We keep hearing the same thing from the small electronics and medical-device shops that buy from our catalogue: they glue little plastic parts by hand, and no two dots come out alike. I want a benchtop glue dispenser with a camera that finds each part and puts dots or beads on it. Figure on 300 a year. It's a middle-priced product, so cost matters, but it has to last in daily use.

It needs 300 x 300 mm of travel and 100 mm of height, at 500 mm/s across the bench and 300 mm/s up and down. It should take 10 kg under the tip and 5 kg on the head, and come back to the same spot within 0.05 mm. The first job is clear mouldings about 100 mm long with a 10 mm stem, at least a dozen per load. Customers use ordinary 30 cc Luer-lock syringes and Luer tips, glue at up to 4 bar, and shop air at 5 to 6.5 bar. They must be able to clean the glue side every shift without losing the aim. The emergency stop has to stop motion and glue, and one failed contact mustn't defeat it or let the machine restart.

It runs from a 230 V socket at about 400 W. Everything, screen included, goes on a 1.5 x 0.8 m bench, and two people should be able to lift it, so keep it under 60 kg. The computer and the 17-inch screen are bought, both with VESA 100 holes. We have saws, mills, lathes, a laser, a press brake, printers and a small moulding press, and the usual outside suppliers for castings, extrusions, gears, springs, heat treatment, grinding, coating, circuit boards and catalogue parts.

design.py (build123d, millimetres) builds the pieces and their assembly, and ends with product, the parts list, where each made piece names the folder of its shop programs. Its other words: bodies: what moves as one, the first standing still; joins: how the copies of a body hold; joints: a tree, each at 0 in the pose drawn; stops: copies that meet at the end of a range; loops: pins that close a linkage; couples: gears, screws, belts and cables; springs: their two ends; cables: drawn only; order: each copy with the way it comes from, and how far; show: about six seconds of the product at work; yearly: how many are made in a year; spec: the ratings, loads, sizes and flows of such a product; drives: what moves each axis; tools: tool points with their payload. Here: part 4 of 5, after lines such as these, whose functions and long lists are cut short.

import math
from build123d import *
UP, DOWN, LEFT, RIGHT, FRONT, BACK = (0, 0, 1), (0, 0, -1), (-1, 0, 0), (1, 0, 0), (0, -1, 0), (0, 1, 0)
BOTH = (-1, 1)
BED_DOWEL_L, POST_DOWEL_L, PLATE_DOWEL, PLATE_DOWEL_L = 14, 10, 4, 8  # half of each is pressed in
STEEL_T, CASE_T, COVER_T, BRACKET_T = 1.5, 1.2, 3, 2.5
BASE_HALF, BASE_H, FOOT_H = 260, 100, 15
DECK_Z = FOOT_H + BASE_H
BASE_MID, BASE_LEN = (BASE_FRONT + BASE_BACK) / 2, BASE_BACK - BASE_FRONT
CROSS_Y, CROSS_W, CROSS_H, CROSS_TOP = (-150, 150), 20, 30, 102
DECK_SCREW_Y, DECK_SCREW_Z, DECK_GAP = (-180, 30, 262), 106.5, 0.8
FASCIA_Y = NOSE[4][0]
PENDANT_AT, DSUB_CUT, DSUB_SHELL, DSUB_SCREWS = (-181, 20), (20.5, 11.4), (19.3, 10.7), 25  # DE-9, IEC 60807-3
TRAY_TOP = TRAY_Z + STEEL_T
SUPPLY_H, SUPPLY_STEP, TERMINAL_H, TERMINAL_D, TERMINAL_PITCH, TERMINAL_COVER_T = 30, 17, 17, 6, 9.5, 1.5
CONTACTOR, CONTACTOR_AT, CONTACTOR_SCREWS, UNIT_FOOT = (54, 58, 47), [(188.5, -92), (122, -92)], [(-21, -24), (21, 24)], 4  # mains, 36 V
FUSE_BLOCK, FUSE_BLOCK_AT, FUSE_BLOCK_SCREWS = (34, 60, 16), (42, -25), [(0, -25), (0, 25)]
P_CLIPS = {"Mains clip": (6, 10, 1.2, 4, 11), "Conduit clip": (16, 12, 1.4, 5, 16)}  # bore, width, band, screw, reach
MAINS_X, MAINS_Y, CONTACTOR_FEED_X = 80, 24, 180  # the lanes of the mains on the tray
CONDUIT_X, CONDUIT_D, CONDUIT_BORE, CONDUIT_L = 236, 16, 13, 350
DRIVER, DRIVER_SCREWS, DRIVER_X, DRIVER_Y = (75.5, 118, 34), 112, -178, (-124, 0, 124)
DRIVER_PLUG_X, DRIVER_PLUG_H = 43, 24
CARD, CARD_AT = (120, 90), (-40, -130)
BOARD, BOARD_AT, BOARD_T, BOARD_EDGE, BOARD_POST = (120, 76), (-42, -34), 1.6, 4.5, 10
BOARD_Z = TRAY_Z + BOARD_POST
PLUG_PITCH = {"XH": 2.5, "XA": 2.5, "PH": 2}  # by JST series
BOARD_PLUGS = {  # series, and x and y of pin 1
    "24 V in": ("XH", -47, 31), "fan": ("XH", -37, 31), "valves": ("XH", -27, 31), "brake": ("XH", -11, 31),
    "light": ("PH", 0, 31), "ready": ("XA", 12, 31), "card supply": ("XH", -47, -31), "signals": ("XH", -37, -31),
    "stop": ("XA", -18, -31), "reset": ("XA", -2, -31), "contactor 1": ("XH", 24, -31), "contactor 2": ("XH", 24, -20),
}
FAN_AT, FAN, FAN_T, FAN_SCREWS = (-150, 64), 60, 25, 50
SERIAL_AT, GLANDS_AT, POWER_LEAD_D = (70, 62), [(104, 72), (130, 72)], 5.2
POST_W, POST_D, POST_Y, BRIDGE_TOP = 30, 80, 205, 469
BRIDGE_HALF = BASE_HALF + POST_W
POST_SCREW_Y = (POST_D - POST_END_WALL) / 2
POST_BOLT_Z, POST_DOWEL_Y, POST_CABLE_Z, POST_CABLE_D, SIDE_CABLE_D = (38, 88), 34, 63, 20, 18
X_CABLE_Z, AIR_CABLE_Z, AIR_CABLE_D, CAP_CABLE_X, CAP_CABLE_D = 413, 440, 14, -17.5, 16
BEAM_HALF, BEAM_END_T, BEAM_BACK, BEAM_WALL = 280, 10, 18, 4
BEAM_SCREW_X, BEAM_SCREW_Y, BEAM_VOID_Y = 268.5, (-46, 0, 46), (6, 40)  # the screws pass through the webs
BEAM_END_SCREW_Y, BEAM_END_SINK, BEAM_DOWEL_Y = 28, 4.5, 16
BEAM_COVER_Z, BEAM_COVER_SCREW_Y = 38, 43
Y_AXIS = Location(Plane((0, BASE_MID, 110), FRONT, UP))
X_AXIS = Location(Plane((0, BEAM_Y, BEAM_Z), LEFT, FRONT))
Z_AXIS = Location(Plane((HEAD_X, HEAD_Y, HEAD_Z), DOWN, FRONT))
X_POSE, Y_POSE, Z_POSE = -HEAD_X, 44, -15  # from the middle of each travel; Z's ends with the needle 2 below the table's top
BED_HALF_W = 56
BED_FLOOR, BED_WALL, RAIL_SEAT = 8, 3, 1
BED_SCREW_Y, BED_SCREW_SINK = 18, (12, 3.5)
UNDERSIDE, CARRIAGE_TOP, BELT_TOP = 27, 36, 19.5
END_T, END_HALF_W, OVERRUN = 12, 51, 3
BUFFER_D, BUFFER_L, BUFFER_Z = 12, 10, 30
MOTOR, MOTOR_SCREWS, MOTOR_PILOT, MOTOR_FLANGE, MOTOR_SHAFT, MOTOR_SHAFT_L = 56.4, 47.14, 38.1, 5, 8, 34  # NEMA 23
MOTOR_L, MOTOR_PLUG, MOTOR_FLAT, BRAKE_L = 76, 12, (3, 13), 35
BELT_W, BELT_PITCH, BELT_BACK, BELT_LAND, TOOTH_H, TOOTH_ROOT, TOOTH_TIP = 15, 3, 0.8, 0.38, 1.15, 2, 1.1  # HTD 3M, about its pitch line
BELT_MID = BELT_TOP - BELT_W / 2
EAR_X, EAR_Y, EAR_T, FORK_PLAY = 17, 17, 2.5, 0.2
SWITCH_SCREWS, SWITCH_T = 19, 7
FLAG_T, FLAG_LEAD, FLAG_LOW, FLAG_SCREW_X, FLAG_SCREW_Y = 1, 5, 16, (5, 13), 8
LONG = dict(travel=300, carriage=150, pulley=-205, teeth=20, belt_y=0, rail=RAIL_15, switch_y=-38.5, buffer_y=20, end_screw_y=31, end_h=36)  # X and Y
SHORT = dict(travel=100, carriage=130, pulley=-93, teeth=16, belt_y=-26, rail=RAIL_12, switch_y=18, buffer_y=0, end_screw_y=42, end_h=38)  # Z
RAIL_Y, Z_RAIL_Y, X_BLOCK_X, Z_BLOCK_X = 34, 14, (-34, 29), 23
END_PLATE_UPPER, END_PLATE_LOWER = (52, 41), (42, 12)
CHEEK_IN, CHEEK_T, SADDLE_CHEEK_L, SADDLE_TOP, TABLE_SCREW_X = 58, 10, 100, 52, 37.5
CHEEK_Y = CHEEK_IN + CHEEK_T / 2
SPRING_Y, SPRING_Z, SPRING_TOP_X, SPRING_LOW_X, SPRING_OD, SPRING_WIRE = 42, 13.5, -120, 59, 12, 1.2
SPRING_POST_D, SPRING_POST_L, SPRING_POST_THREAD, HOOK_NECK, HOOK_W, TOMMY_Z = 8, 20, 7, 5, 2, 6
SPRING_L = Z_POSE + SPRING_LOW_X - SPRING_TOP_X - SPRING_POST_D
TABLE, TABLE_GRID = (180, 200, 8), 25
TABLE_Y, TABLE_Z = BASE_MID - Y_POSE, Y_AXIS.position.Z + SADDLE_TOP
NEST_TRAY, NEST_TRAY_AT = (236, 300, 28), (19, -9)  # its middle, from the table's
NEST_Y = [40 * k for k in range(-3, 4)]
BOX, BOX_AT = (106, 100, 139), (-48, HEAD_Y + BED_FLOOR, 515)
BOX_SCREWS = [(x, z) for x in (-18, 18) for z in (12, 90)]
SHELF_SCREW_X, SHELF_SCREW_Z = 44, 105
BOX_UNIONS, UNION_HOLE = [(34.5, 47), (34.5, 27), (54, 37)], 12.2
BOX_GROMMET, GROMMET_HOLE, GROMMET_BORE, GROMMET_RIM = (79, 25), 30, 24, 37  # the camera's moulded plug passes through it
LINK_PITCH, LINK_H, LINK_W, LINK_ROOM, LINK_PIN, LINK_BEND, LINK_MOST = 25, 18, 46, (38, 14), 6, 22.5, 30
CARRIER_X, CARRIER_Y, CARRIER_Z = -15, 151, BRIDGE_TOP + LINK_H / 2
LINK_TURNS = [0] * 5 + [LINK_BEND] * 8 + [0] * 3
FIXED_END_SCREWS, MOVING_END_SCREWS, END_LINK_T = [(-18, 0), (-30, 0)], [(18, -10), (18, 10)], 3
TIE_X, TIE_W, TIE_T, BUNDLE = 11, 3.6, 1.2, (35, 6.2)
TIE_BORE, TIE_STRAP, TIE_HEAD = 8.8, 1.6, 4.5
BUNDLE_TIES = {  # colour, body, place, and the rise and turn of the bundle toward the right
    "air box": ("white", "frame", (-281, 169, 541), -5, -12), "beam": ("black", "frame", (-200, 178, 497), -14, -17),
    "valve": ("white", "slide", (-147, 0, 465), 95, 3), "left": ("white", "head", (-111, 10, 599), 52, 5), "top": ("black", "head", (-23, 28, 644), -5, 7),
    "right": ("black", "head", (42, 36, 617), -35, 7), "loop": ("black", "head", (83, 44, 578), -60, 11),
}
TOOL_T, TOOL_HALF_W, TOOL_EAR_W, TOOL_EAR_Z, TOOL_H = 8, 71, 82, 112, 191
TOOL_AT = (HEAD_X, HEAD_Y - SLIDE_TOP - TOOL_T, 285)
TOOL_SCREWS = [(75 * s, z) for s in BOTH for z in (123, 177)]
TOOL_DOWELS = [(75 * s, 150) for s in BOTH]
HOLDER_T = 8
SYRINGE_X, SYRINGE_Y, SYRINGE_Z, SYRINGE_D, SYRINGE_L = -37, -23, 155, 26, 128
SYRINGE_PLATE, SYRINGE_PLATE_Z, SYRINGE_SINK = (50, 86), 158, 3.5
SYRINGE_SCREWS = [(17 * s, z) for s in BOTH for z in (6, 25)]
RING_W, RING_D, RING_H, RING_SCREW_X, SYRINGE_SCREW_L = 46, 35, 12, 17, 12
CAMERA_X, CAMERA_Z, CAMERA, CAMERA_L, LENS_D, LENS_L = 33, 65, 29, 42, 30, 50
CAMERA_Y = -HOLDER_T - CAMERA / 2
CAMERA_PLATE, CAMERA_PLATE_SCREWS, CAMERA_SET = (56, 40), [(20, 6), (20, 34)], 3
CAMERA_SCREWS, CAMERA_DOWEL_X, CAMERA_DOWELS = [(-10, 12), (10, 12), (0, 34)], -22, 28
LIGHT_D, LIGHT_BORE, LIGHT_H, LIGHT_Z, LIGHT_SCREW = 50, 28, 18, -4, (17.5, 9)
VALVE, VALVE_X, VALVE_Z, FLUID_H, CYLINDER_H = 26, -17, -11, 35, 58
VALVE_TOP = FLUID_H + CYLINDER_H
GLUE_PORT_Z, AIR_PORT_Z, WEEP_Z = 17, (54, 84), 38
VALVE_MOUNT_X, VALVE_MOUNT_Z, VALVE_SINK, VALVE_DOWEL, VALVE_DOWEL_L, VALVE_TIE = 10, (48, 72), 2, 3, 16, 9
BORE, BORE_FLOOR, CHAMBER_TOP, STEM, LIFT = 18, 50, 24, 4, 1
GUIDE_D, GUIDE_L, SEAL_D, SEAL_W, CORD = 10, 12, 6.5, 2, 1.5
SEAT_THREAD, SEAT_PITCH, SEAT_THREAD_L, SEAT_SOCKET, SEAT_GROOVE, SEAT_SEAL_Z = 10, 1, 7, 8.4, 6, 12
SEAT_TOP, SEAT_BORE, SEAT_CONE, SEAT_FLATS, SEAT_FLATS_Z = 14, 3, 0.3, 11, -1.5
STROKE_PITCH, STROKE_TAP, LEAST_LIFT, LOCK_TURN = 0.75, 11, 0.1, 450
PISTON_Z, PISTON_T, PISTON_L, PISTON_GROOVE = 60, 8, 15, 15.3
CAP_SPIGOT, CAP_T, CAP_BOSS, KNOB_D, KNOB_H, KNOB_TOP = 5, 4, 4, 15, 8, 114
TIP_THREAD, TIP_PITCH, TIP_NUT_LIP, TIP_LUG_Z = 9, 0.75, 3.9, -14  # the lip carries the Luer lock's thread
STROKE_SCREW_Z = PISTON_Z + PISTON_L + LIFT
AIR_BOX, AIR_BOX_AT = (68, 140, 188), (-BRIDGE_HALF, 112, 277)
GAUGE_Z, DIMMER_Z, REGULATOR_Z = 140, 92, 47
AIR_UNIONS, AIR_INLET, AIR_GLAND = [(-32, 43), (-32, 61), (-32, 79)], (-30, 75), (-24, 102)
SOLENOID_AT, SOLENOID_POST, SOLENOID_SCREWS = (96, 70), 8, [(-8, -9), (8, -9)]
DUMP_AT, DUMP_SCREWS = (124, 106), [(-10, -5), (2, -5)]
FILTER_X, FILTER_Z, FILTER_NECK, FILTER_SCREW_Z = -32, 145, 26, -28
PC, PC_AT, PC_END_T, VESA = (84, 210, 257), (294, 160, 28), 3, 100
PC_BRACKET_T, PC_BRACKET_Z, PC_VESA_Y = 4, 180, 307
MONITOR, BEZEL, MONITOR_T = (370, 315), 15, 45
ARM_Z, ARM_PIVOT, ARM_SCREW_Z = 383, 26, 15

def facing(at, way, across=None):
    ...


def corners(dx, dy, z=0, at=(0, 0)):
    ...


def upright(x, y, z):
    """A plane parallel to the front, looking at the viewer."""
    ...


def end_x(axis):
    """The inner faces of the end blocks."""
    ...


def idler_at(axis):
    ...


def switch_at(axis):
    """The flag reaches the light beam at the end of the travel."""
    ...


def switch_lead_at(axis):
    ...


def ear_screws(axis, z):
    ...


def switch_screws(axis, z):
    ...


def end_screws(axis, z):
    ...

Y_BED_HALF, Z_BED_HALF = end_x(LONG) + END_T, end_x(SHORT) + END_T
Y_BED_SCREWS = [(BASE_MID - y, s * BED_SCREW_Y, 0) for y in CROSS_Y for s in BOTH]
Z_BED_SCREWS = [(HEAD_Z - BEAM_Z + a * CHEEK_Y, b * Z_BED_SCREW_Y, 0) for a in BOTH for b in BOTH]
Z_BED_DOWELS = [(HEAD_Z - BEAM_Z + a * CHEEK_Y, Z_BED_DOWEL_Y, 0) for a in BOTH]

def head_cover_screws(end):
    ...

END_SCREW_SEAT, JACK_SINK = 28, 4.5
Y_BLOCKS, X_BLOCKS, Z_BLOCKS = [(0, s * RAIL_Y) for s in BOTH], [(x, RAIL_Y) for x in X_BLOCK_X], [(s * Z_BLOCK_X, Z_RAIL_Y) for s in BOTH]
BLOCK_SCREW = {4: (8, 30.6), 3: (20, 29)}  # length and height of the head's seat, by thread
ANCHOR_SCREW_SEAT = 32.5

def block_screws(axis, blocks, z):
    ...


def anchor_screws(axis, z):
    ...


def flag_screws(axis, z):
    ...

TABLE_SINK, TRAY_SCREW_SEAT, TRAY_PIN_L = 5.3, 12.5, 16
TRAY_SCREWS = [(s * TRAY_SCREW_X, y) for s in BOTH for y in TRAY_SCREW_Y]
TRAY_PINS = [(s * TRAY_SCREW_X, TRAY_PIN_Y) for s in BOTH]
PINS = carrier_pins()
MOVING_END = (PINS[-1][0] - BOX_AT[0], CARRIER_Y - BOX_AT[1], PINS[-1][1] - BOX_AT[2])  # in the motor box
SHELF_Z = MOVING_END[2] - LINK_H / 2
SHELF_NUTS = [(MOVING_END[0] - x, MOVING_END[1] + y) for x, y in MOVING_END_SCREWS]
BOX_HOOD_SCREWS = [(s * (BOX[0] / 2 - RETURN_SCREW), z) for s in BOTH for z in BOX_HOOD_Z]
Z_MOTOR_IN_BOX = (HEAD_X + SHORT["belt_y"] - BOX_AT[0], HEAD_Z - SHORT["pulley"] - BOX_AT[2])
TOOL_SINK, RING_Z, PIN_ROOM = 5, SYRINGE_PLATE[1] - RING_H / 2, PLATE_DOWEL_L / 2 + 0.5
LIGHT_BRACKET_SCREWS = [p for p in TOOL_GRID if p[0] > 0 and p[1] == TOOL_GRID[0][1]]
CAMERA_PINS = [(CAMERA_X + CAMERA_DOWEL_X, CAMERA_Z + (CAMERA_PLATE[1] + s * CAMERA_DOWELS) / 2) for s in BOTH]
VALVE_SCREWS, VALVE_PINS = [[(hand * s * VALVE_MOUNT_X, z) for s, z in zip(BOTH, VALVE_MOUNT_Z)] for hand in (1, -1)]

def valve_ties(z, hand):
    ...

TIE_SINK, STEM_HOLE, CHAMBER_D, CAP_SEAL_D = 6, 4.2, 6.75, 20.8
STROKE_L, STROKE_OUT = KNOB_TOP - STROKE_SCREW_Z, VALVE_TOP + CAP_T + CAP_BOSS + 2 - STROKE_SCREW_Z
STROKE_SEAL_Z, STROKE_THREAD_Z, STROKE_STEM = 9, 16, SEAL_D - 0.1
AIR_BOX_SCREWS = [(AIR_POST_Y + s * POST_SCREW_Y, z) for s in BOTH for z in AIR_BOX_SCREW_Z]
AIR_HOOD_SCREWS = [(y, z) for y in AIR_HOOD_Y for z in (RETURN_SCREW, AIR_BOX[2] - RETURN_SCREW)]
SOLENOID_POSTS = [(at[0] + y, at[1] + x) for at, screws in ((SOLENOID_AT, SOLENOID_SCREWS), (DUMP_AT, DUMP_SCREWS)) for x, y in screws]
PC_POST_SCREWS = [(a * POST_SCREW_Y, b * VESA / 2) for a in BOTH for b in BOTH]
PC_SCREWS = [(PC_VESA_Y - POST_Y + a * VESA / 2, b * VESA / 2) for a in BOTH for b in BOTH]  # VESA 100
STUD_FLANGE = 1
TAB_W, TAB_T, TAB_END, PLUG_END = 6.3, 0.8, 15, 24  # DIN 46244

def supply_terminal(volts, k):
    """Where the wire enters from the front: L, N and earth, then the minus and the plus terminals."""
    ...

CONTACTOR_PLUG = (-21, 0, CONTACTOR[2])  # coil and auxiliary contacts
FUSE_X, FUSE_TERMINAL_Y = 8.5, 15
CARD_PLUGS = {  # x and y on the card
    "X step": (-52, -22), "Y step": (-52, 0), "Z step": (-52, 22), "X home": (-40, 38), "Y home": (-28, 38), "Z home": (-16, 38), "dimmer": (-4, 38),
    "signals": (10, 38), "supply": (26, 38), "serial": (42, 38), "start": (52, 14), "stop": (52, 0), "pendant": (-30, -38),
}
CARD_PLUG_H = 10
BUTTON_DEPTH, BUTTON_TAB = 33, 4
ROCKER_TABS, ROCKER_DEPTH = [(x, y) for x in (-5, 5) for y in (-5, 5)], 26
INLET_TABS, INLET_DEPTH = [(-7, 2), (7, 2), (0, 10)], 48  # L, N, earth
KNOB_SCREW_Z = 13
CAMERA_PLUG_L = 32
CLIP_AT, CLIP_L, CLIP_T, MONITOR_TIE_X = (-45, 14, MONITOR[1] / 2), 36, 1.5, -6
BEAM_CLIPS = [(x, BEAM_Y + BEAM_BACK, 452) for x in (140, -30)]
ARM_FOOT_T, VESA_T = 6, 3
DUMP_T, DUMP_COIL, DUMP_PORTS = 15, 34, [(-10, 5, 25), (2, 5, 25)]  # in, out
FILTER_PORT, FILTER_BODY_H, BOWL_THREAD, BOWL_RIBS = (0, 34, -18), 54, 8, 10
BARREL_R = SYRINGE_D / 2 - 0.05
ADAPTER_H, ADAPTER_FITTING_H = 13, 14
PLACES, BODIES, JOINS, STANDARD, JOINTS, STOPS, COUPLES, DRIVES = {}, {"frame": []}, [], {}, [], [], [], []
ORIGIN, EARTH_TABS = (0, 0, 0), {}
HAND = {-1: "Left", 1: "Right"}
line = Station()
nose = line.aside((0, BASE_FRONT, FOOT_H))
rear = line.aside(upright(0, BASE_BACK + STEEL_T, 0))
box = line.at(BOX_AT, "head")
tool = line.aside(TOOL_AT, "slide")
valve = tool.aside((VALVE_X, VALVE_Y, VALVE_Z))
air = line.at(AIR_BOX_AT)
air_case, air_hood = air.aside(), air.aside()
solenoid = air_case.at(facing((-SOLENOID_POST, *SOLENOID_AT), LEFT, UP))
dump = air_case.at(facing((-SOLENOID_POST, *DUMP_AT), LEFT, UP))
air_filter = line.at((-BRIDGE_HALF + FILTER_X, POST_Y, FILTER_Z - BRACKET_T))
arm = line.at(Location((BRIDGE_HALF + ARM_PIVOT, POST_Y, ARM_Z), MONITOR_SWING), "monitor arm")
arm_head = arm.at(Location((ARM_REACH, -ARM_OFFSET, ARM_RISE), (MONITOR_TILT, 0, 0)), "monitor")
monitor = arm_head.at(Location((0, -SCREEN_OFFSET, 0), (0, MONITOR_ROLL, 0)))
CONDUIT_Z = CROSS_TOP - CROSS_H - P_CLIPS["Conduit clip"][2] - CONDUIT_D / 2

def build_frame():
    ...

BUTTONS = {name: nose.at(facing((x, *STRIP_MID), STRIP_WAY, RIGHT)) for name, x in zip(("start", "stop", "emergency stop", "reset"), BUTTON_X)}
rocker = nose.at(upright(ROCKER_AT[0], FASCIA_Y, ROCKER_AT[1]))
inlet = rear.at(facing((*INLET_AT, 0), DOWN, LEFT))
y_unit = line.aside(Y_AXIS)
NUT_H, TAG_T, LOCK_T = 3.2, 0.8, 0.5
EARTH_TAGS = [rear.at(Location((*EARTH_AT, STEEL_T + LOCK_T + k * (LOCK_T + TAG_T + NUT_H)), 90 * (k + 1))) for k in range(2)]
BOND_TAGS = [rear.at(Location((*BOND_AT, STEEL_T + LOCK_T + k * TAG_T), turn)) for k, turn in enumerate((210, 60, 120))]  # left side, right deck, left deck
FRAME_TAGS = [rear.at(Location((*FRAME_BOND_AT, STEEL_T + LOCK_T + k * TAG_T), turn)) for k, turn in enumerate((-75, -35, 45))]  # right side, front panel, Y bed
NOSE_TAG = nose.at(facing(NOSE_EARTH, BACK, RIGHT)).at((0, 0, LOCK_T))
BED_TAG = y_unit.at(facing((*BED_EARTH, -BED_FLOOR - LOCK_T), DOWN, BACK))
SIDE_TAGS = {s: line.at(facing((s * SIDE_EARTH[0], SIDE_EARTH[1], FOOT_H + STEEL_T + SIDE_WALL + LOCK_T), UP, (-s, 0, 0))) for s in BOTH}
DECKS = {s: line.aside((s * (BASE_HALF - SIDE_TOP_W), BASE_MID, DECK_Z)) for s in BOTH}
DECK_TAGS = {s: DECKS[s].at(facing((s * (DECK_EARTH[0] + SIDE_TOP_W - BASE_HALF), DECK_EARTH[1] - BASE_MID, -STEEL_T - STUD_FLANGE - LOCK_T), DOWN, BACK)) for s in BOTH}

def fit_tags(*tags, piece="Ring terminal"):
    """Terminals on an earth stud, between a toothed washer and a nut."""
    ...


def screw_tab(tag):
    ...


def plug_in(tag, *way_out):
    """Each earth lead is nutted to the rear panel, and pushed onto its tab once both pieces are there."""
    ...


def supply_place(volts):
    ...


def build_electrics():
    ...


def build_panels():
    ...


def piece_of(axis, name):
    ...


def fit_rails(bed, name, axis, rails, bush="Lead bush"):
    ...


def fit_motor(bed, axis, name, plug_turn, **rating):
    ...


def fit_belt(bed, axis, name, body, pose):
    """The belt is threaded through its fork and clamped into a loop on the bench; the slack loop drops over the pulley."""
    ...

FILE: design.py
def fit_travel(bed, axis, name, body, carriage, pose, blocks):
    """Belt, idler, guide blocks, home switch, end blocks and carriage of one axis."""
    mover, rail, end = bed.at((pose, 0, 0), body), axis["rail"], end_x(axis)
    belt, clamp = fit_belt(bed, axis, name, body, pose)
    for x, y in sorted(blocks, reverse=True):
        mover.fit(piece_of(axis, "Guide block"), (x, y, -RAIL_SEAT), path=[bed.way((-pose - x - (rail["length"] + rail["block_l"]) / 2 - 2, 0, 0)), bed.way((0, 0, 50))])
    bed.fit("Home switch", (*switch_at(axis), 0))
    bed.screws("Cap", 3, 10, switch_screws(axis, 3), UP)
    buffers = []
    for s, block_name in ((-1, "Motor end block"), (1, "Idler end block")):
        stop = bed.aside()
        stop.fit(piece_of(axis, block_name), (s * (end + END_T / 2), 0, 0))
        buffers += stop.insert("Buffer", [(s * end, axis["buffer_y"], BUFFER_Z)], (-s, 0, 0))
        bed.take(f"{name} {block_name.lower()}", stop)
    bed.screws("Cap", 4, 35, end_screws(axis, END_SCREW_SEAT), UP)
    bed.screws("Cap", 4, 25, [(end + END_T - JACK_SINK, idler_at(axis)[1], BELT_MID)], RIGHT)  # tensions the belt
    bed.screws("Cap", 4, 10, ear_screws(axis, EAR_T), UP)
    unit = mover.aside()
    slide = unit.fit(carriage)
    unit.fit("Home flag", (-axis["carriage"] / 2, axis["switch_y"], 0), DOWN)
    unit.screws("Button", 3, 6, flag_screws(axis, UNDERSIDE - FLAG_T), DOWN)
    if axis is SHORT:
        unit.insert("Spring post", [(SPRING_LOW_X, SPRING_Y, UNDERSIDE)], DOWN, across=RIGHT)
    mover.take(carriage, unit)
    length, seat = BLOCK_SCREW[rail["screw"]]
    mover.screws("Cap", rail["screw"], length, block_screws(axis, blocks, seat), UP)
    mover.screws("Cap", 3, 12, anchor_screws(axis, ANCHOR_SCREW_SEAT), UP)

    ends = [pose - s * (axis["travel"] / 2 + OVERRUN) for s in BOTH]
    rotor, idler_body = f"{name} rotor", f"{name} idler"
    pulley = BODIES[rotor][1]
    bed.joint(name, "slide", body, (pose, blocks[-1][1], rail["h"] / 2), LEFT, range=sorted(ends))
    bed.joint(rotor, "hinge", rotor, (axis["pulley"], axis["belt_y"], -BED_FLOOR))
    bed.joint(idler_body, "hinge", idler_body, (*idler_at(axis), BELT_MID))
    STOPS.extend({"joint": name, "at": at, "between": [slide, buffer]} for at, buffer in zip(ends, buffers))
    COUPLES.append({"follows": rotor, "drive": name, "ratio": -360 / (axis["teeth"] * BELT_PITCH), "between": [pulley, clamp], "belt": belt})
    COUPLES.append({"follows": idler_body, "drive": rotor, "between": [BODIES[idler_body][0], pulley], "belt": belt})


def build_y_axis():
    unit, bed = y_unit, line.at(Y_AXIS)
    name = unit.fit("Y bed")
    fit_rails(unit, name, LONG, (-RAIL_Y, RAIL_Y))
    screw_tab(BED_TAG)
    for turn in (0, 180):
        unit.at(Location(ORIGIN, turn)).fit("Deck seal", (0, BED_HALF_W, DECK_Z - Y_AXIS.position.Z), BACK, join=(name, "glue"))
    fit_motor(unit, LONG, "y", 0, rated=100, peak=199, speed=500)
    for k, y in enumerate(CROSS_Y):
        line.fit("Bed dowel", (0, y, CROSS_TOP - BED_DOWEL_L / 2), join=(f"Cross member-{k + 1}", "press"))
    line.take("y bed", unit, UP, 120)
    bed.screws("Button", 6, 16, [(x, y, -BED_SCREW_SINK[1]) for x, y, _ in Y_BED_SCREWS], UP)
    fit_travel(bed, LONG, "y", "table", "Saddle", Y_POSE, Y_BLOCKS)
    ends = [bed.at(Location(ORIGIN, turn) * Location((Y_BED_HALF, 0, 0))) for turn in (0, 180)]
    for end in ends:
        end.fit("Y end plate", way=RIGHT)
        end.screws("Button", 4, 10, [(COVER_T, s * END_PLATE_LOWER[0], END_PLATE_LOWER[1]) for s in BOTH], RIGHT)
    bed.fit("Y cover")
    for end in ends:
        end.screws("Cap", 3, 10, [(COVER_T, s * END_PLATE_UPPER[0], END_PLATE_UPPER[1]) for s in BOTH], RIGHT)


def build_x_axis():
    unit, bed = line.aside(X_AXIS), line.at(X_AXIS)
    fit_rails(unit, unit.fit("Beam"), LONG, (RAIL_Y,), "Beam bush")
    fit_motor(unit, LONG, "x", -90, rated=100, peak=199, speed=500)
    fit_travel(unit, LONG, "x", "head", "X carriage", X_POSE, X_BLOCKS)
    bed.take("beam", unit, UP, 100)
    bed.screws("Cap", 6, 30, [(s * BEAM_SCREW_X, y, 0) for s in BOTH for y in BEAM_SCREW_Y], UP)
    for turn in (0, 180):
        end = bed.at(Location(ORIGIN, turn))
        end.fit("Beam end", (BEAM_HALF + BEAM_END_T / 2, 0, 0), RIGHT)
        end.screws("Cap", 4, 16, [(BRIDGE_HALF - BEAM_END_SINK, s * BEAM_END_SCREW_Y, -BED_FLOOR / 2) for s in BOTH], RIGHT)
    bed.fit("Beam cover", (0, 0, BEAM_COVER_Z))
    bed.screws("Button", 4, 10, corners(2 * BEAM_HALF + BEAM_END_T, 2 * BEAM_COVER_SCREW_Y, BEAM_COVER_Z + COVER_T), UP)
    line.insert("Beam clip", BEAM_CLIPS, BACK, join=("Beam-1", "glue"), across=LEFT)


z_bed = line.at(Z_AXIS, "head")
SPRING_ENDS = [(SPRING_TOP_X + SPRING_POST_D / 2 + k * SPRING_L, SPRING_Y, SPRING_Z) for k in range(2)]


def build_z_axis():
    z_bed.insert("Bed dowel", [(x, y, -BED_FLOOR - BED_DOWEL_L / 2) for x, y, _ in Z_BED_DOWELS], UP, join=("X carriage-1", "press"))
    name = z_bed.fit("Z bed")
    z_bed.screws("Flat", 5, 20, Z_BED_SCREWS, UP)
    fit_rails(z_bed, name, SHORT, (Z_RAIL_Y,))
    case = box.aside()
    case.insert("Clinch nut M3", [(x, BOX[1] - CASE_T, z) for x, z in BOX_HOOD_SCREWS], FRONT, join=(case.fit("Motor box"), "press"))
    case.insert("Bulkhead union", [(BOX[0] / 2, *p) for p in BOX_UNIONS], RIGHT, across=BACK)
    case.insert("Union nut", [(BOX[0] / 2 - CASE_T, *p) for p in BOX_UNIONS], LEFT, across=BACK)
    case.insert("Box grommet", [(BOX[0] / 2, *BOX_GROMMET)], RIGHT, join=("Motor box-1", "snap"))
    box.take("motor box", case, BACK)
    box.screws("Button", 4, 8, [(x, CASE_T, z) for x, z in BOX_SCREWS], BACK)
    fit_motor(z_bed, SHORT, "z", -90, rated=124, peak=249, speed=300, brake=True)
    fit_travel(z_bed, SHORT, "z", "slide", "Z slide", Z_POSE, Z_BLOCKS)
    z_bed.fit("Spring post", (SPRING_TOP_X, SPRING_Y, 0))
    z_bed.fit("Balance spring", facing(SPRING_ENDS[0], RIGHT))
    cover = z_bed.at((0, 0, SHORT["end_h"]))
    cover.fit("Head cover")
    cover.screws("Cap", 4, 10, head_cover_screws(-1), UP)
    cover.screws("Flat", 4, 10, head_cover_screws(1), UP)


LINKS = [line.at(Location((x, CARRIER_Y, z), (0, -heading, 0)), f"link {k + 1}") for k, (x, z, heading) in enumerate(PINS[:-1])]
fixed_end = LINKS[0].at(body="frame")
moving_end = LINKS[-1].at((LINK_PITCH, 0, 0), "head")


def build_carrier():
    shelf = box.aside()
    sheet = shelf.fit("Carrier shelf")
    shelf.insert("Clinch nut M3", [(s * SHELF_SCREW_X, CASE_T + STEEL_T, SHELF_SCREW_Z) for s in BOTH], BACK, join=(sheet, "press"))
    shelf.insert("Clinch nut M4", [(*p, SHELF_Z - STEEL_T) for p in SHELF_NUTS], DOWN, join=(sheet, "press"))
    box.take("shelf", shelf, UP, 80)
    box.screws("Button", 3, 6, [(s * SHELF_SCREW_X, 0, SHELF_SCREW_Z) for s in BOTH], FRONT)
    fixed_end.fit("Carrier fixed end", way=RIGHT, travel=120)
    fixed_end.screws("Flat", 4, 10, [(*p, END_LINK_T - LINK_H / 2) for p in FIXED_END_SCREWS], UP)
    moving_end.fit("Carrier moving end", way=LEFT)
    moving_end.screws("Flat", 4, 8, [(*p, LINK_H / 2 - END_LINK_T) for p in MOVING_END_SCREWS], DOWN)
    for before, link, turn in zip([fixed_end] + LINKS, LINKS, LINK_TURNS):
        link.fit("Carrier link", in_place="opened")  # its cheeks spring over the pins of the link before
        link.at(body=before.body).joint(link.body, "hinge", link.body, axis=FRONT, range=[-turn, LINK_MOST - turn], limp=True)
    fixed_end.fit("Cable tie", (-TIE_X, 0, 0), join=("Carrier fixed end-1", "tie"), in_place="tied")
    moving_end.fit("Cable tie", Location((TIE_X, 0, 0), (0, 180, 0)), join=("Carrier moving end-1", "tie"), in_place="tied")
    box.fit("Motor hood", way=BACK, travel=120)
    box.screws("Button", 3, 6, [(x, BOX[1] + CASE_T, z) for x, z in BOX_HOOD_SCREWS], BACK)


def build_decks_and_table():
    for s, plate in DECKS.items():
        sheet = plate.fit(f"{HAND[s]} deck")
        DECK_TAGS[s].fit("Weld stud", (0, 0, -LOCK_T - STUD_FLANGE), join=(sheet, "weld"))
        EARTH_TABS[DECK_TAGS[s]] = fit_tags(DECK_TAGS[s], piece="Earth tab")
        plate.insert("Clinch nut M3", [(-s * STEEL_T, y - BASE_MID, DECK_SCREW_Z - DECK_Z) for y in DECK_SCREW_Y], (-s, 0, 0), join=(sheet, "press"))
        line.take(f"{HAND[s]} deck", plate, path=[[0, 0, 16], [0, -BASE_LEN - 60, 0]])
        plug_in(DECK_TAGS[s])  # through the gap behind the deck, while that is still 150 short of home: the lead has a loop for it
        line.screws("Flat", 3, 30, [(s * BASE_HALF, y, DECK_SCREW_Z) for y in DECK_SCREW_Y], (s, 0, 0))
    table, top = line.at((0, TABLE_Y, TABLE_Z), "table"), TABLE[2]
    tray = table.at((*NEST_TRAY_AT, top))
    plate = table.fit("Table")
    table.screws("Cap", 5, 12, corners(2 * CHEEK_Y, 2 * TABLE_SCREW_X, top - TABLE_SINK), UP)
    tray.insert("Tray dowel", [(*p, -top) for p in TRAY_PINS], UP, join=(plate, "press"))
    nests = tray.fit("Nest tray")
    tray.screws("Cap", 5, 20, [(*p, TRAY_SCREW_SEAT) for p in TRAY_SCREWS], UP)
    JOINS.extend([name, nests, "rests"] for name in tray.put([tray.copy("Workpiece", Location((0, y, 0), turn)) for y in NEST_Y[-2:] for turn in (0, 180)]))


def port(z, lean):
    """An elbow in the valve's front face, leaning left from upright."""
    return valve.at(Location(upright(0, -VALVE / 2, z)) * Location(ORIGIN, 90 + lean))


GLUE_PORT, AIR_PORTS = port(GLUE_PORT_Z, 30), [port(z, 50) for z in AIR_PORT_Z]


def build_valve():
    seal = (GUIDE_L + SEAL_W) / 2
    valve.fit("Fluid body")
    valve.fit("Stem seal", (0, 0, FLUID_H - seal))
    valve.fit("Needle guide", (0, 0, FLUID_H))
    cylinder = valve.aside()
    cylinder.fit("Valve cylinder")
    cylinder.fit("Stem seal", (0, 0, FLUID_H + seal), DOWN)
    valve.take("valve cylinder", cylinder)
    valve.screws("Cap", 3, 35, valve_ties(TIE_SINK, 1), DOWN)
    nozzle = valve.aside()
    seat = nozzle.fit("Valve seat")
    nozzle.fit("Seat seal", (0, 0, SEAT_SEAL_Z))
    valve.take("valve seat", nozzle, DOWN)
    needle = valve.aside(body="needle")
    piston = needle.fit("Valve piston", (0, 0, PISTON_Z))
    needle.fit("Piston seal", (0, 0, PISTON_Z + PISTON_T / 2), DOWN)
    stem = needle.fit("Valve needle", (0, 0, SEAT_TOP - SEAT_CONE), DOWN)  # with thread locker
    valve.take("needle", needle, UP, 100)
    valve.fit("Valve spring", (0, 0, PISTON_Z + PISTON_T))
    valve.fit("Cap seal", (0, 0, VALVE_TOP - SEAL_W / 2))
    cap = valve.fit("Valve cap", (0, 0, VALVE_TOP))
    valve.screws("Cap", 3, 10, valve_ties(VALVE_TOP + CAP_T, -1), UP)
    knob = valve.aside(body="stroke screw")
    screw = knob.fit("Stroke screw", (0, 0, STROKE_SCREW_Z))
    nut = knob.at(body="lock nut").fit("Lock nut", (0, 0, VALVE_TOP + CAP_T + CAP_BOSS), DOWN)
    knob.fit("Stem seal", (0, 0, STROKE_SCREW_Z + STROKE_SEAL_Z), DOWN)
    valve.take("stroke screw", knob)
    for elbow_port in AIR_PORTS:
        JOINS.append([*elbow_port.put([elbow_port.copy("Elbow head"), elbow_port.copy("Air elbow")]), "press"])  # it comes assembled
    GLUE_PORT.fit("Glue elbow")
    valve.fit("Tip nut", (0, 0, TIP_LUG_Z), DOWN)
    valve.fit("Dispensing tip", way=DOWN, join=(seat, "press"), turn={"at": valve.point(), "axis": UP, "angle": 90})  # its lugs draw the taper home
    knob.joint("stroke lock", "screw", "lock nut", (0, 0, VALVE_TOP), pitch=STROKE_PITCH, range=[0, LOCK_TURN], holds_by=[nut, cap])
    valve.joint("stroke", "screw", knob.body, (0, 0, VALVE_TOP), pitch=STROKE_PITCH, range=[mm * 360 / STROKE_PITCH for mm in (LEAST_LIFT - LIFT, STROKE_OUT)],
                after={"stroke lock": LOCK_TURN}, holds_by=[nut, cap], comes_out=True)
    valve.joint("valve", "slide", "needle", (0, 0, FLUID_H), range=[0, LIFT])  # as far as the stroke screw is set
    STOPS.extend([{"joint": "valve", "at": 0, "between": [stem, seat]}, {"joint": "valve", "at": LIFT, "between": [piston, screw]}])
    DRIVES.append({"joint": "valve", "by": ["Valve cylinder-1", piston], "rated": 120, "peak": 145, "speed": 100})


camera = tool.aside((CAMERA_X, CAMERA_Y, CAMERA_Z))
light = tool.aside((CAMERA_X, CAMERA_Y, LIGHT_Z))
syringe = tool.at((SYRINGE_X, SYRINGE_Y, SYRINGE_Z))


def build_tools():
    tool.insert("Plate dowel", [(x, PLATE_DOWEL_L / 2, z) for x, z in CAMERA_PINS], FRONT, join=(tool.fit("Tool plate"), "press"))
    spacer = tool.aside((VALVE_X, -HOLDER_T, VALVE_Z))
    spacer.insert("Valve dowel", [(x, (HOLDER_T + VALVE_DOWEL_L) / 2, z) for x, z in VALVE_PINS], FRONT, join=(spacer.fit("Valve spacer"), "press"))
    tool.take("valve spacer", spacer, FRONT)
    tool.take("valve", valve, FRONT)
    tool.screws("Button", 3, 20, [(VALVE_X + x, TOOL_T - VALVE_SINK, VALVE_Z + z) for x, z in VALVE_SCREWS], BACK)

    light.put([light.copy("Ring light"), light.copy("Light diffuser")])
    light.fit("Light bracket")
    light.screws("Cap", 3, 8, [(s * LIGHT_SCREW[0], LIGHT_SCREW[1], BRACKET_T) for s in BOTH], UP)
    tool.take("ring light", light, FRONT)
    tool.screws("Button", 4, 10, [(x, -BRACKET_T, z) for x, z in LIGHT_BRACKET_SCREWS], FRONT)

    body = camera.fit("Camera")
    camera.fit("Camera plate", (0, -CAMERA_Y, 0), BACK)
    camera.screws("Flat", 3, 12, [(x, -CAMERA_Y, z) for x, z in CAMERA_SCREWS], BACK)
    camera.fit("Lens", way=DOWN)
    camera.fit("Camera plug", (0, 0, CAMERA_L), join=(body, "press"))  # a USB plug, which its socket's springs hold
    tool.take("camera", camera, FRONT)
    tool.screws("Cap", 4, 16, [(CAMERA_X + x, -HOLDER_T, CAMERA_Z + z) for x, z in CAMERA_PLATE_SCREWS], FRONT)

    holder = tool.aside((SYRINGE_X, 0, SYRINGE_PLATE_Z))
    holder.fit("Syringe plate")
    holder.fit("Syringe ring", (0, SYRINGE_Y, RING_Z), FRONT)
    holder.screws("Flat", 4, 16, [(s * RING_SCREW_X, 0, RING_Z) for s in BOTH], BACK)
    tool.take("syringe holder", holder, FRONT)
    tool.screws("Cap", 4, 12, [(SYRINGE_X + x, SYRINGE_SINK - HOLDER_T, SYRINGE_PLATE_Z + z) for x, z in SYRINGE_SCREWS], FRONT)
    barrel = syringe.put([syringe.copy("Syringe"), syringe.copy("Syringe piston", (0, 0, 70))], travel=110)[0]
    syringe.insert("Syringe screw", [(0, -BARREL_R - SYRINGE_SCREW_L, SYRINGE_PLATE_Z + RING_Z - SYRINGE_Z)], FRONT)
    syringe.fit("Feed fitting", way=DOWN, travel=20, join=(barrel, "press"), turn={"at": syringe.point(), "axis": UP, "angle": 90})  # its lugs draw the taper home
    adapter = syringe.put([syringe.copy("Syringe adapter", (0, 0, SYRINGE_L)), syringe.copy("Adapter fitting", (0, 0, SYRINGE_L + ADAPTER_H))],
                          turn={"at": syringe.point(), "axis": UP, "angle": 90})[0]
    JOINS.append([adapter, barrel, "press"])  # a bayonet under the flange, and an O-ring in the mouth
    slide = line.at(TOOL_AT, "slide")
    slide.insert("Plate dowel", [(x, TOOL_T + PLATE_DOWEL_L / 2, z) for x, z in TOOL_DOWELS], FRONT, join=("Z slide-1", "press"))
    slide.take("tools", tool, FRONT)
    slide.screws("Cap", 5, 16, [(x, TOOL_SINK, z) for x, z in TOOL_SCREWS], FRONT)


regulator, gauge, dimmer = [air_hood.at(upright(-AIR_BOX[0] / 2, y, z)) for y, z in ((CASE_T, REGULATOR_Z), (0, GAUGE_Z), (CASE_T, DIMMER_Z))]
supply_elbow = air_case.at(facing((*AIR_INLET, 0), DOWN, BACK))

def build_air():
    bracket = air_filter.at((-FILTER_X, 0, BRACKET_T))
    bracket.fit("Filter bracket", way=LEFT)
    bracket.screws("Button", 5, 10, [(-BRACKET_T, s * POST_SCREW_Y, FILTER_SCREW_Z) for s in BOTH], LEFT)
    air_filter.put([air_filter.copy("Filter regulator"), air_filter.copy("Filter bowl", (0, 0, -FILTER_BODY_H))], DOWN)
    air_filter.fit("Filter nut", (0, 0, BRACKET_T))

    (w, _, h), case = AIR_BOX, air_case
    sheet = case.fit("Air box")
    case.insert("Clinch nut M3", [(2 * CASE_T - w, *p) for p in AIR_HOOD_SCREWS], RIGHT, join=(sheet, "press"))
    case.insert("Valve standoff", [(0, *p) for p in SOLENOID_POSTS], LEFT, join=(sheet, "press"), backward=True)
    case.insert("Lead gland", [(*AIR_GLAND, h)], UP)
    case.insert("Gland nut", [(*AIR_GLAND, h - CASE_T)], DOWN)
    case.insert("Bulkhead union", [(*p, h) for p in AIR_UNIONS], UP)
    case.insert("Union nut", [(*p, h - CASE_T) for p in AIR_UNIONS], DOWN)
    supply_elbow.fit("Supply elbow")
    case.insert("Union nut", [(*AIR_INLET, CASE_T)], UP)
    solenoid.fit("Solenoid valve", travel=80)
    solenoid.screws("Cap", 3, 25, [(*p, 18) for p in SOLENOID_SCREWS], UP)
    dump.fit("Dump valve", travel=80)
    dump.screws("Cap", 3, 20, [(*p, DUMP_T) for p in DUMP_SCREWS], UP)
    air.take("air box", case, LEFT)
    air.screws("Button", 5, 10, [(-CASE_T, *p) for p in AIR_BOX_SCREWS], LEFT)

    air_hood.fit("Air hood")
    regulator.fit("Regulator", way=DOWN, travel=50)
    regulator.fit("Regulator nut", (0, 0, CASE_T))
    gauge.fit("Gauge")
    gauge.insert("Gauge nut", [(0, 0, -CASE_T)], DOWN, 50)
    knob = dimmer.at(body="dimmer knob")
    pair = dimmer.put([dimmer.copy("Dimmer"), knob.copy("Dimmer shaft")], DOWN, 30)
    dimmer.joint("dimmer", "hinge", knob.body, range=[-150, 150], holds_by=pair)
    dimmer.fit("Dimmer nut", (0, 0, CASE_T))
    knob.fit("Dimmer knob")
    knob.screws("Set", 3, 5, [(6.5, 0, KNOB_SCREW_Z)], RIGHT)
    air.take("air hood", air_hood, LEFT, 90)
    air.screws("Button", 3, 6, [(-w, *p) for p in AIR_HOOD_SCREWS], LEFT)


pc = line.at(PC_AT)


def build_pc_and_monitor():
    bracket = line.at((BRIDGE_HALF, POST_Y, PC_BRACKET_Z))
    bracket.fit("PC bracket", way=RIGHT)
    bracket.screws("Flat", 4, 12, [(PC_BRACKET_T, *p) for p in PC_POST_SCREWS], RIGHT)
    pc.put([pc.copy("PC"), *(pc.copy("PC end plate", (PC[0] / 2, PC[1] / 2, z)) for z in (0, PC[2] - PC_END_T))], RIGHT)
    bracket.screws("Button", 4, 10, [(0, *p) for p in PC_SCREWS], LEFT)

    foot = line.at(arm.point())
    joints = foot.put([foot.copy("Arm foot"), arm.copy("Monitor arm"), arm_head.copy("Arm head")], RIGHT)
    foot.screws("Cap", 5, 16, [(ARM_FOOT_T - ARM_PIVOT, y, z) for y, z, _ in corners(2 * POST_SCREW_Y, 2 * ARM_SCREW_Z)], RIGHT)
    foot.joint("monitor swing", "hinge", arm.body, range=[-10, 35], holds_by=joints[:2])
    arm_head.at(body=arm.body).joint("monitor tilt", "hinge", monitor.body, axis=RIGHT, range=[-20, 5], holds_by=joints[1:])
    case = monitor.put([monitor.copy("Monitor"), monitor.copy("Screen")], FRONT)[0]
    monitor.screws("Button", 4, 10, [(x, MONITOR_T + VESA_T, z) for x, z, _ in corners(VESA, VESA)], BACK)
    monitor.fit("Cable clip", CLIP_AT, join=(case, "glue"))


for build in (build_frame, build_electrics, build_y_axis, build_panels, build_x_axis, build_z_axis, build_carrier, build_decks_and_table,
              build_valve, build_tools, build_air, build_pc_and_monitor):
    build()


# ---------------------------------------------------------------- cables and tubes

CABLES = []
BLACK, GREY, WHITE, RED, BROWN, BLUE, GREEN = "black rubber", "grey plastic", "white plastic", "red plastic", "brown plastic", "blue plastic", "green plastic"
MAINS_D, CORE_D, WIRE_D, LEAD_D, MOTOR_LEAD_D, CAMERA_LEAD_D, TUBE_D, SUPPLY_TUBE_D = 3, 2.4, 1.5, 3, 5, 6, 4, 6


def run(d, points, station=line):
    """Straight runs between the points, with bends of three diameters' radius and a tenth."""
    points = [Vector(station.point(p)) for p in points]
    ways = [(b - a).normalized() for a, b in zip(points, points[1:])]
    marks = [(points[0], ways[0])]
    for corner, a, b in zip(points[1:], ways, ways[1:]):
        reach = 3.3 * d * math.tan(math.radians(a.get_angle(b)) / 2)
        marks += [(corner - a * reach, a), (corner + b * reach, b)]
    marks.append((points[-1], ways[-1]))
    marks = [mark for mark, after in zip(marks, marks[1:]) if (after[0] - mark[0]).dot(mark[1]) > 0.5] + marks[-1:]
    return [[station.body, [round(v, 2) for v in p], [round(v, 4) for v in way]] for p, way in marks]


def sweep_through(body, points):
    return [[body, list(p)] for p in points]


def cable(d, finish, *parts):
    CABLES.append({"d": d, "finish": finish, "through": [mark for part in parts for mark in part]})


def wire(d, finish, *points, station=line):
    cable(d, finish, run(d, points, station))


def rise(terminal, z):
    return [terminal, (*terminal[:2], z)]


def drop(terminal, z):
    return rise(terminal, z)[::-1]


def terminal(volts, k, out=12):
    """From a supply's terminal straight out from under its cover."""
    x, y, z = line.at(supply_place(volts)).point(supply_terminal(volts, k))
    return [(x, y, z), (x, y - out, z)]


def pole(contactor, k, side, out=12):
    """From the front (-1) or back (1) end of a contactor's pole straight out."""
    x, y = CONTACTOR_AT[contactor]
    return [(x + (1 - k) * TERMINAL_PITCH, y + side * (CONTACTOR[1] / 2 + more), TRAY_TOP + TERMINAL_H) for more in (0, out)]


def then_up(points, z):
    return [*points[:-1], *rise(points[-1], z)]


def fuse_terminal(k, side):
    return FUSE_BLOCK_AT[0] + (2 * k - 1) * FUSE_X, FUSE_BLOCK_AT[1] + side * FUSE_TERMINAL_Y, TRAY_TOP + FUSE_BLOCK[2]


def board_pin(plug, k):
    series, x, y = BOARD_PLUGS[plug]
    return BOARD_AT[0] + x + k * PLUG_PITCH[series], BOARD_AT[1] + y, BOARD_Z + BOARD_T


def card_plug(plug, dx=0):
    x, y = CARD_PLUGS[plug]
    return CARD_AT[0] + x + dx, CARD_AT[1] + y, BOARD_Z + CARD_PLUG_H


def driver_plug(axis, dy):
    return DRIVER_X + DRIVER_PLUG_X, DRIVER_Y["XYZ".index(axis)] + dy, TRAY_TOP + DRIVER_PLUG_H


def tail(tag, length=32):
    """Straight out of a ring terminal's or a plug's barrel."""
    return [tag.point((x, 0, 2.2)) for x in (PLUG_END if tag in EARTH_TABS else 18, length)]


def through_conduit(dx, dz):
    return [(CONDUIT_X + dx, s * (CONDUIT_L / 2 + 8), CONDUIT_Z + dz) for s in (1, -1)]


def wire_the_mains():
    """Double-insulated cores: in the conduit to the switch, then clipped to the tray, below the low-voltage wiring."""
    low = TRAY_TOP + P_CLIPS["Mains clip"][2] + MAINS_D
    for k, colour in enumerate((BROWN, BLUE)):
        tab, side = inlet.point((*INLET_TABS[k], -INLET_DEPTH)), (0.5 - k) * MAINS_D
        into, out = [[rocker.point((x, 5 - 10 * k, -ROCKER_DEPTH - more)) for more in (0, 16)] for x in (5, -5)]
        wire(MAINS_D, colour, tab, (tab[0], 222, tab[2]), *through_conduit(side, -2), *into[::-1])
        wire(MAINS_D, colour, *out, *((CONTACTOR_FEED_X + side, y, low) for y in (-195, -163)), *pole(0, k, -1)[::-1])
        wire(MAINS_D, colour, pole(0, k, 1)[0], terminal(36, k)[0])
        wire(MAINS_D, colour, *out, *((MAINS_X + side, y, low) for y in (-195, 14)), *terminal(12, k)[::-1])
        wire(MAINS_D, colour, *terminal(12, k), *((x, MAINS_Y - side, low) for x in (48, -20)), *terminal(24, k)[::-1])


def wire_the_earth():
    tab, (first, second) = inlet.point((*INLET_TABS[2], -INLET_DEPTH)), map(tail, EARTH_TAGS)
    wire(CORE_D, GREEN, tab, (tab[0], 222, tab[2]), (first[1][0], 222, first[1][2]), *first[::-1])
    wire(CORE_D, GREEN, *second, (second[1][0], 250, second[1][2]), (150, 200, 60), *then_up(terminal(36, 2), 60)[::-1])
    for a, b in ((36, 12), (12, 24)):
        wire(CORE_D, GREEN, *then_up(terminal(a, 2), 60), *then_up(terminal(b, 2), 60)[::-1])
    (left_side, right_deck, left_deck), (right_side, front, bed) = [[tail(tag, 26) for tag in tags] for tags in (BOND_TAGS, FRAME_TAGS)]
    wire(CORE_D, GREEN, *front, (70, 272, 36), (225, 272, 36), (CONDUIT_X, 235, 74), (CONDUIT_X, 200, 74), *through_conduit(0, 3), (CONDUIT_X, -235, 70), *tail(NOSE_TAG, 46)[::-1])
    wire(CORE_D, GREEN, *bed, (88, 280, 90), *tail(BED_TAG, 42)[::-1])
    for s, start in ((-1, [*left_side, (-115, 278, 25)]), (1, [*right_side, (50, 278, 25)])):
        wire(CORE_D, GREEN, *start, (s * 190, 278, 25), *tail(SIDE_TAGS[s], 42)[::-1])
    for s, start in ((-1, [*left_deck, (-110, 250, 92)]), (1, [*right_deck, (-40, 276, 94), (45, 276, 92)])):
        wire(CORE_D, GREEN, *start, (s * 150, 180, 92), (s * 190, 215, 100), (s * 130, 275, 108), *tail(DECK_TAGS[s], 50)[::-1])


def wire_the_drives():
    wire(CORE_D, RED, terminal(36, 8)[0], pole(1, 1, 1)[0])
    for colour, start, dy, z in ((RED, pole(1, 1, -1), 14, 78), (BLACK, terminal(36, 5), 11.5, 82)):
        for a, b in zip([start] + [[driver_plug(axis, dy)] for axis in "XY"], [driver_plug(axis, dy) for axis in "XYZ"]):
            wire(CORE_D, colour, *then_up(a, z), *drop(b, z))
    loop = [board_pin("ready", 0), *(driver_plug(axis, dy) for axis in "XYZ" for dy in (-13.5, -11)), board_pin("ready", 1)]
    for a, b in zip(loop[::2], loop[1::2]):
        wire(WIRE_D, GREY, *rise(a, 74), *drop(b, 74))
    for k, at in enumerate(CONTACTOR_AT):
        wire(TUBE_D, GREY, *rise(line.at((*at, TRAY_TOP)).point(CONTACTOR_PLUG), 97 - 9 * k), *drop(board_pin(f"contactor {k + 1}", 3.5), 97 - 9 * k))
    for k, (x, y, _) in enumerate(sorted(corners(2 * BUTTON_TAB, 2 * BUTTON_TAB), key=lambda p: p[1])):
        wire(WIRE_D, RED, *(BUTTONS["emergency stop"].point((x, y, -BUTTON_DEPTH - more)) for more in (0, 10)), *drop(board_pin("stop", k), 66 + y / 2))


def wire_the_base():
    for k, colour in enumerate((RED, BLACK)):
        wire(CORE_D, colour, *then_up(terminal(12, 5 - k), 60), *drop(fuse_terminal(k, 1), 60))
        wire(WIRE_D, colour, *then_up(terminal(24, 4 - k), 58), *drop(board_pin("24 V in", k), 58))
        wire(WIRE_D, colour, *rise(board_pin("card supply", k), 56 + 2 * k), *drop(card_plug("supply", 3 * k - 1.5), 56 + 2 * k))
        lead = rear.point((FAN_AT[0] + 20 + 2 * k, FAN_AT[1] + 28.5, STEEL_T + FAN_T))
        wire(WIRE_D, colour, *rise(board_pin("fan", k), 70), (-110 + 2 * k, 175, 70), (lead[0], 240, lead[2]), lead)
        for name, end, z in (("start", card_plug("start", 3 * k - 1.5), 62), ("stop", card_plug("stop", 3 * k - 1.5), 58), ("reset", board_pin("reset", k), 69)):
            tab = [BUTTONS[name].point(((2 * k - 1) * BUTTON_TAB, 0, -BUTTON_DEPTH - more)) for more in (0, 8)]
            wire(WIRE_D, colour, *tab, *drop(end, z))
    wire(TUBE_D, GREY, *rise(board_pin("signals", 2), 66), *drop(card_plug("signals"), 66))
    for axis, z in zip("XYZ", (62, 66, 69)):
        wire(TUBE_D, GREY, *rise(card_plug(f"{axis} step"), z), *drop(driver_plug(axis, -28), z + 2 * (axis == "X")))
    socket = nose.point((PENDANT_AT[0], FASCIA_Y + 9, PENDANT_AT[1]))
    wire(TUBE_D, GREY, socket, (socket[0], -228, socket[2]), (-120, -200, 62), *drop(card_plug("pendant"), 62))
    socket = rear.point((*SERIAL_AT, 9))
    wire(TUBE_D, GREY, socket, (socket[0], 130, socket[2]), (socket[0], 90, 88), *drop(card_plug("serial"), 88))


def motor_plug(frame, axis, turn, point):
    return line.at(frame).at(Location((axis["pulley"], axis["belt_y"], 8 - BED_FLOOR - MOTOR_L), turn)).point(point)


def switch_lead(frame, axis, depth):
    """From a home switch down through the bed."""
    (x, y), (hole_x, hole_y) = switch_at(axis), switch_lead_at(axis)
    return [line.at(frame).point(p) for p in ((x + SWITCH_T / 2, (y + hole_y) / 2, 10), (hole_x, hole_y, 10), (hole_x, hole_y, -depth))]


def wire_x_and_y():
    plug = motor_plug(Y_AXIS, LONG, 0, (0, -MOTOR / 2 - MOTOR_PLUG, 0))
    wire(MOTOR_LEAD_D, BLACK, *rise(driver_plug("Y", 36), 68), (-106, 80, 60), (-106, plug[1], plug[2]), plug)
    wire(LEAD_D, BLACK, *switch_lead(Y_AXIS, LONG, 44), (-50, 120, 66), (-50, 80, 90), *drop(card_plug("Y home"), 90))
    plug, duct = motor_plug(X_AXIS, LONG, -90, (0, -MOTOR / 2 - MOTOR_PLUG / 2, 6)), BASE_HALF + 21
    wire(MOTOR_LEAD_D, BLACK, *rise(driver_plug("X", 36), 68), (-112, -40, 66), (-112, 175, 66), (-80, 200, 60), (-40, 200, 45), (190, 200, 45), (235, 200, 60),
         (duct, 200, 60), (duct, 200, X_CABLE_Z), (plug[0], 200, X_CABLE_Z), plug)
    start = switch_lead(X_AXIS, LONG, 36)
    wire(LEAD_D, BLACK, *start, (244, 183, start[2][2]), (244, 209, X_CABLE_Z), (duct, 209, X_CABLE_Z), (duct, 209, POST_CABLE_Z), (235, 209, POST_CABLE_Z),
         (190, 194, 52), (-8, 194, 62), (-8, 120, 62), (-8, 80, 93), *drop(card_plug("X home"), 93))


LANES = {"syringe": -15.3, "open": -11.2, "shut": -7.1, "home": -3.5, "light": -0.4, "camera": 4.2, "motor": 9.8, "brake": 13.9}  # across the carrier


def through_carrier(lane):
    y = LANES[lane]
    marks = [(fixed_end, -55), (fixed_end, -20), *((link, LINK_PITCH / 2) for link in LINKS)]
    return [[link.body, link.point((x, y, 0)), link.way(RIGHT)] for link, x in marks]


def in_box(d, lane, *points):
    """From the carrier's moving end on, in the motor box."""
    return run(d, [(MOVING_END[0] - 12, MOVING_END[1] + LANES[lane], MOVING_END[2]), *points], box)


def round_shelf(lane, z, x=25):
    return [(x, MOVING_END[1] + LANES[lane], height) for height in (MOVING_END[2], z)]


def to_plug(lane, y):
    """Across to a plug on top of the Z motor."""
    return [(x, depth, MOVING_END[2]) for x, depth in ((30, MOVING_END[1] + LANES[lane]), (10, y), (Z_MOTOR_IN_BOX[0] + 8, y))]


def up_left_post(dy, inner, top):
    y, z, x = POST_Y + dy, POST_CABLE_Z + (3 if inner else -3), -BASE_HALF - (15 if inner else 21)
    return [(-205, y, z), (x, y, z), (x, y, top)]


TIES = {name: line.at(Location(at, (0, -climb, turn)), body) for name, (_, body, at, climb, turn) in BUNDLE_TIES.items()}


def tie(at, bore, colour):
    r = (bore + TIE_STRAP) / 2
    quarters = [at.at(Location(ORIGIN, (90 * k, 0, 0))) for k in range(5)]
    cable(TIE_STRAP, f"{colour} plastic", [[at.body, quarter.point((0, 0, r)), quarter.way(FRONT)] for quarter in quarters])
    wire(TIE_HEAD, f"{colour} plastic", (0, 0, r), (0, 0, bore / 2 + TIE_HEAD), station=at)


def tie_the_bundles():
    for name, at in TIES.items():
        tie(at, TIE_BORE, BUNDLE_TIES[name][0])
    tie(monitor.at((MONITOR_TIE_X, CLIP_AT[1], CLIP_AT[2] + CLIP_T + POWER_LEAD_D / 2)), POWER_LEAD_D - 0.4, "black")


def through_ties(d, clock, way, *names):
    """A lead lies against each tie's strap, at an angle from its head."""
    r, angle = (TIE_BORE - d) / 2 - 0.05, math.radians(clock)
    return [[TIES[name].body, TIES[name].point((0, r * math.sin(angle), r * math.cos(angle))), TIES[name].way(way)] for name in names]


def over_the_beam(lane, d, dy, lift, clock):
    return sweep_through("frame", [(-264, POST_Y + dy - 5, 492 + lift)]) + through_ties(d, clock, RIGHT, "beam") \
        + sweep_through("frame", [(-136, CARRIER_Y + LANES[lane] + 4, 484)]) + through_carrier(lane)


def wire_the_head():
    half = BOX[0] / 2
    cable(MOTOR_LEAD_D, BLACK, run(MOTOR_LEAD_D, [*rise(driver_plug("Z", 40), 68), *up_left_post(0, False, BRIDGE_TOP)]), over_the_beam("motor", MOTOR_LEAD_D, 0, 5, 0),
          in_box(MOTOR_LEAD_D, "motor", *to_plug("motor", MOTOR_L - 8)))
    to_post = lambda start, dy, top: [*rise(start, 96), (dy - 80, 70, 96), (dy - 80, 125, 66), (dy - 80, 180, 66), *up_left_post(dy, True, top)]
    up = {lane: run(LEAD_D, to_post(start, dy, BRIDGE_TOP)) + over_the_beam(lane, LEAD_D, dy, -1, 34 * dy)
          for lane, start, dy in (("home", card_plug("Z home"), -4), ("brake", board_pin("brake", 0.5), 4))}
    gland, door = air.point((*AIR_GLAND, AIR_BOX[2] + 22)), AIR_CABLE_Z + LEAD_D
    up["light"] = run(LEAD_D, [*to_post(board_pin("light", 0.5), 0, door), (-BRIDGE_HALF - 5, POST_Y, door), *drop(gland, door)]) \
        + sweep_through("frame", [(-298, 212, 502), (-265, 203, 499), (-227, 185, 489), (-185, 160, 483), (-136, CARRIER_Y, 480)]) + through_carrier("light")
    cable(LEAD_D, BLACK, up["brake"], in_box(LEAD_D, "brake", *to_plug("brake", MOTOR_L + 10.5)))
    switch = [[v - at for v, at in zip(p, BOX_AT)] for p in switch_lead(Z_AXIS, SHORT, 24)[::-1]]
    cable(LEAD_D, BLACK, up["home"], in_box(LEAD_D, "home", *round_shelf("home", switch[0][2]), *switch))
    gland_y, gland_z = BOX_GROMMET
    cable(LEAD_D, BLACK, up["light"], in_box(LEAD_D, "light", *round_shelf("light", 66), (25, gland_y - 3.2, 42), (25, gland_y - 3.2, gland_z), (half + 6, gland_y - 3.2, gland_z)),
          sweep_through("head", [(44, 144, 532), (54, 80, 515), (52, 34, 495)]),
          sweep_through("slide", [(36, 24, 450), (38, 22, 402), (59, 20, 344), (52, 20, 296)]), run(LEAD_D, [(LIGHT_D / 2 + 4, 0, -9), (LIGHT_D / 2, 0, -9)], light))
    socket = pc.point((14, PC[1], 215))
    y, clip_y, clip_z = CARRIER_Y + LANES["camera"], BEAM_CLIPS[0][1] + CLIP_T + CAMERA_LEAD_D / 2, BEAM_CLIPS[0][2]
    cable(CAMERA_LEAD_D, BLACK, run(CAMERA_LEAD_D, [socket, (socket[0], 400, socket[2]), (280, 400, 330), (235, 260, clip_z), (190, clip_y, clip_z), (-70, clip_y, clip_z),
                                                    (-150, 222, clip_z), (-170, y, CARRIER_Z), (-90, y, CARRIER_Z)]),
          through_carrier("camera"), in_box(CAMERA_LEAD_D, "camera", round_shelf("camera", 0, 22.5)[0], (22.5, gland_y + 1.6, gland_z), (half + 6, gland_y + 1.6, gland_z)),
          sweep_through("head", [(46, 154, 522), (52, 85, 506), (62, 36, 506), (88, 26, 544), (52, 24, 582), (23, 24, 549)]),
          sweep_through("slide", [(36, 30, 493), (48, 32, 448), (26, 33, 413), (0, 33, 447), (22, 24, 486), (44, 14, 450), (28, 8, 418), (6, 6, 448), (20, 8, 478),
                                  (36, 4, 452), (28, 0, 428), (14, -1, 448), (14, 12, 466)]),
          run(CAMERA_LEAD_D, [(0, 0, CAMERA_L + CAMERA_PLUG_L + 14), (0, 0, CAMERA_L + CAMERA_PLUG_L)], camera))
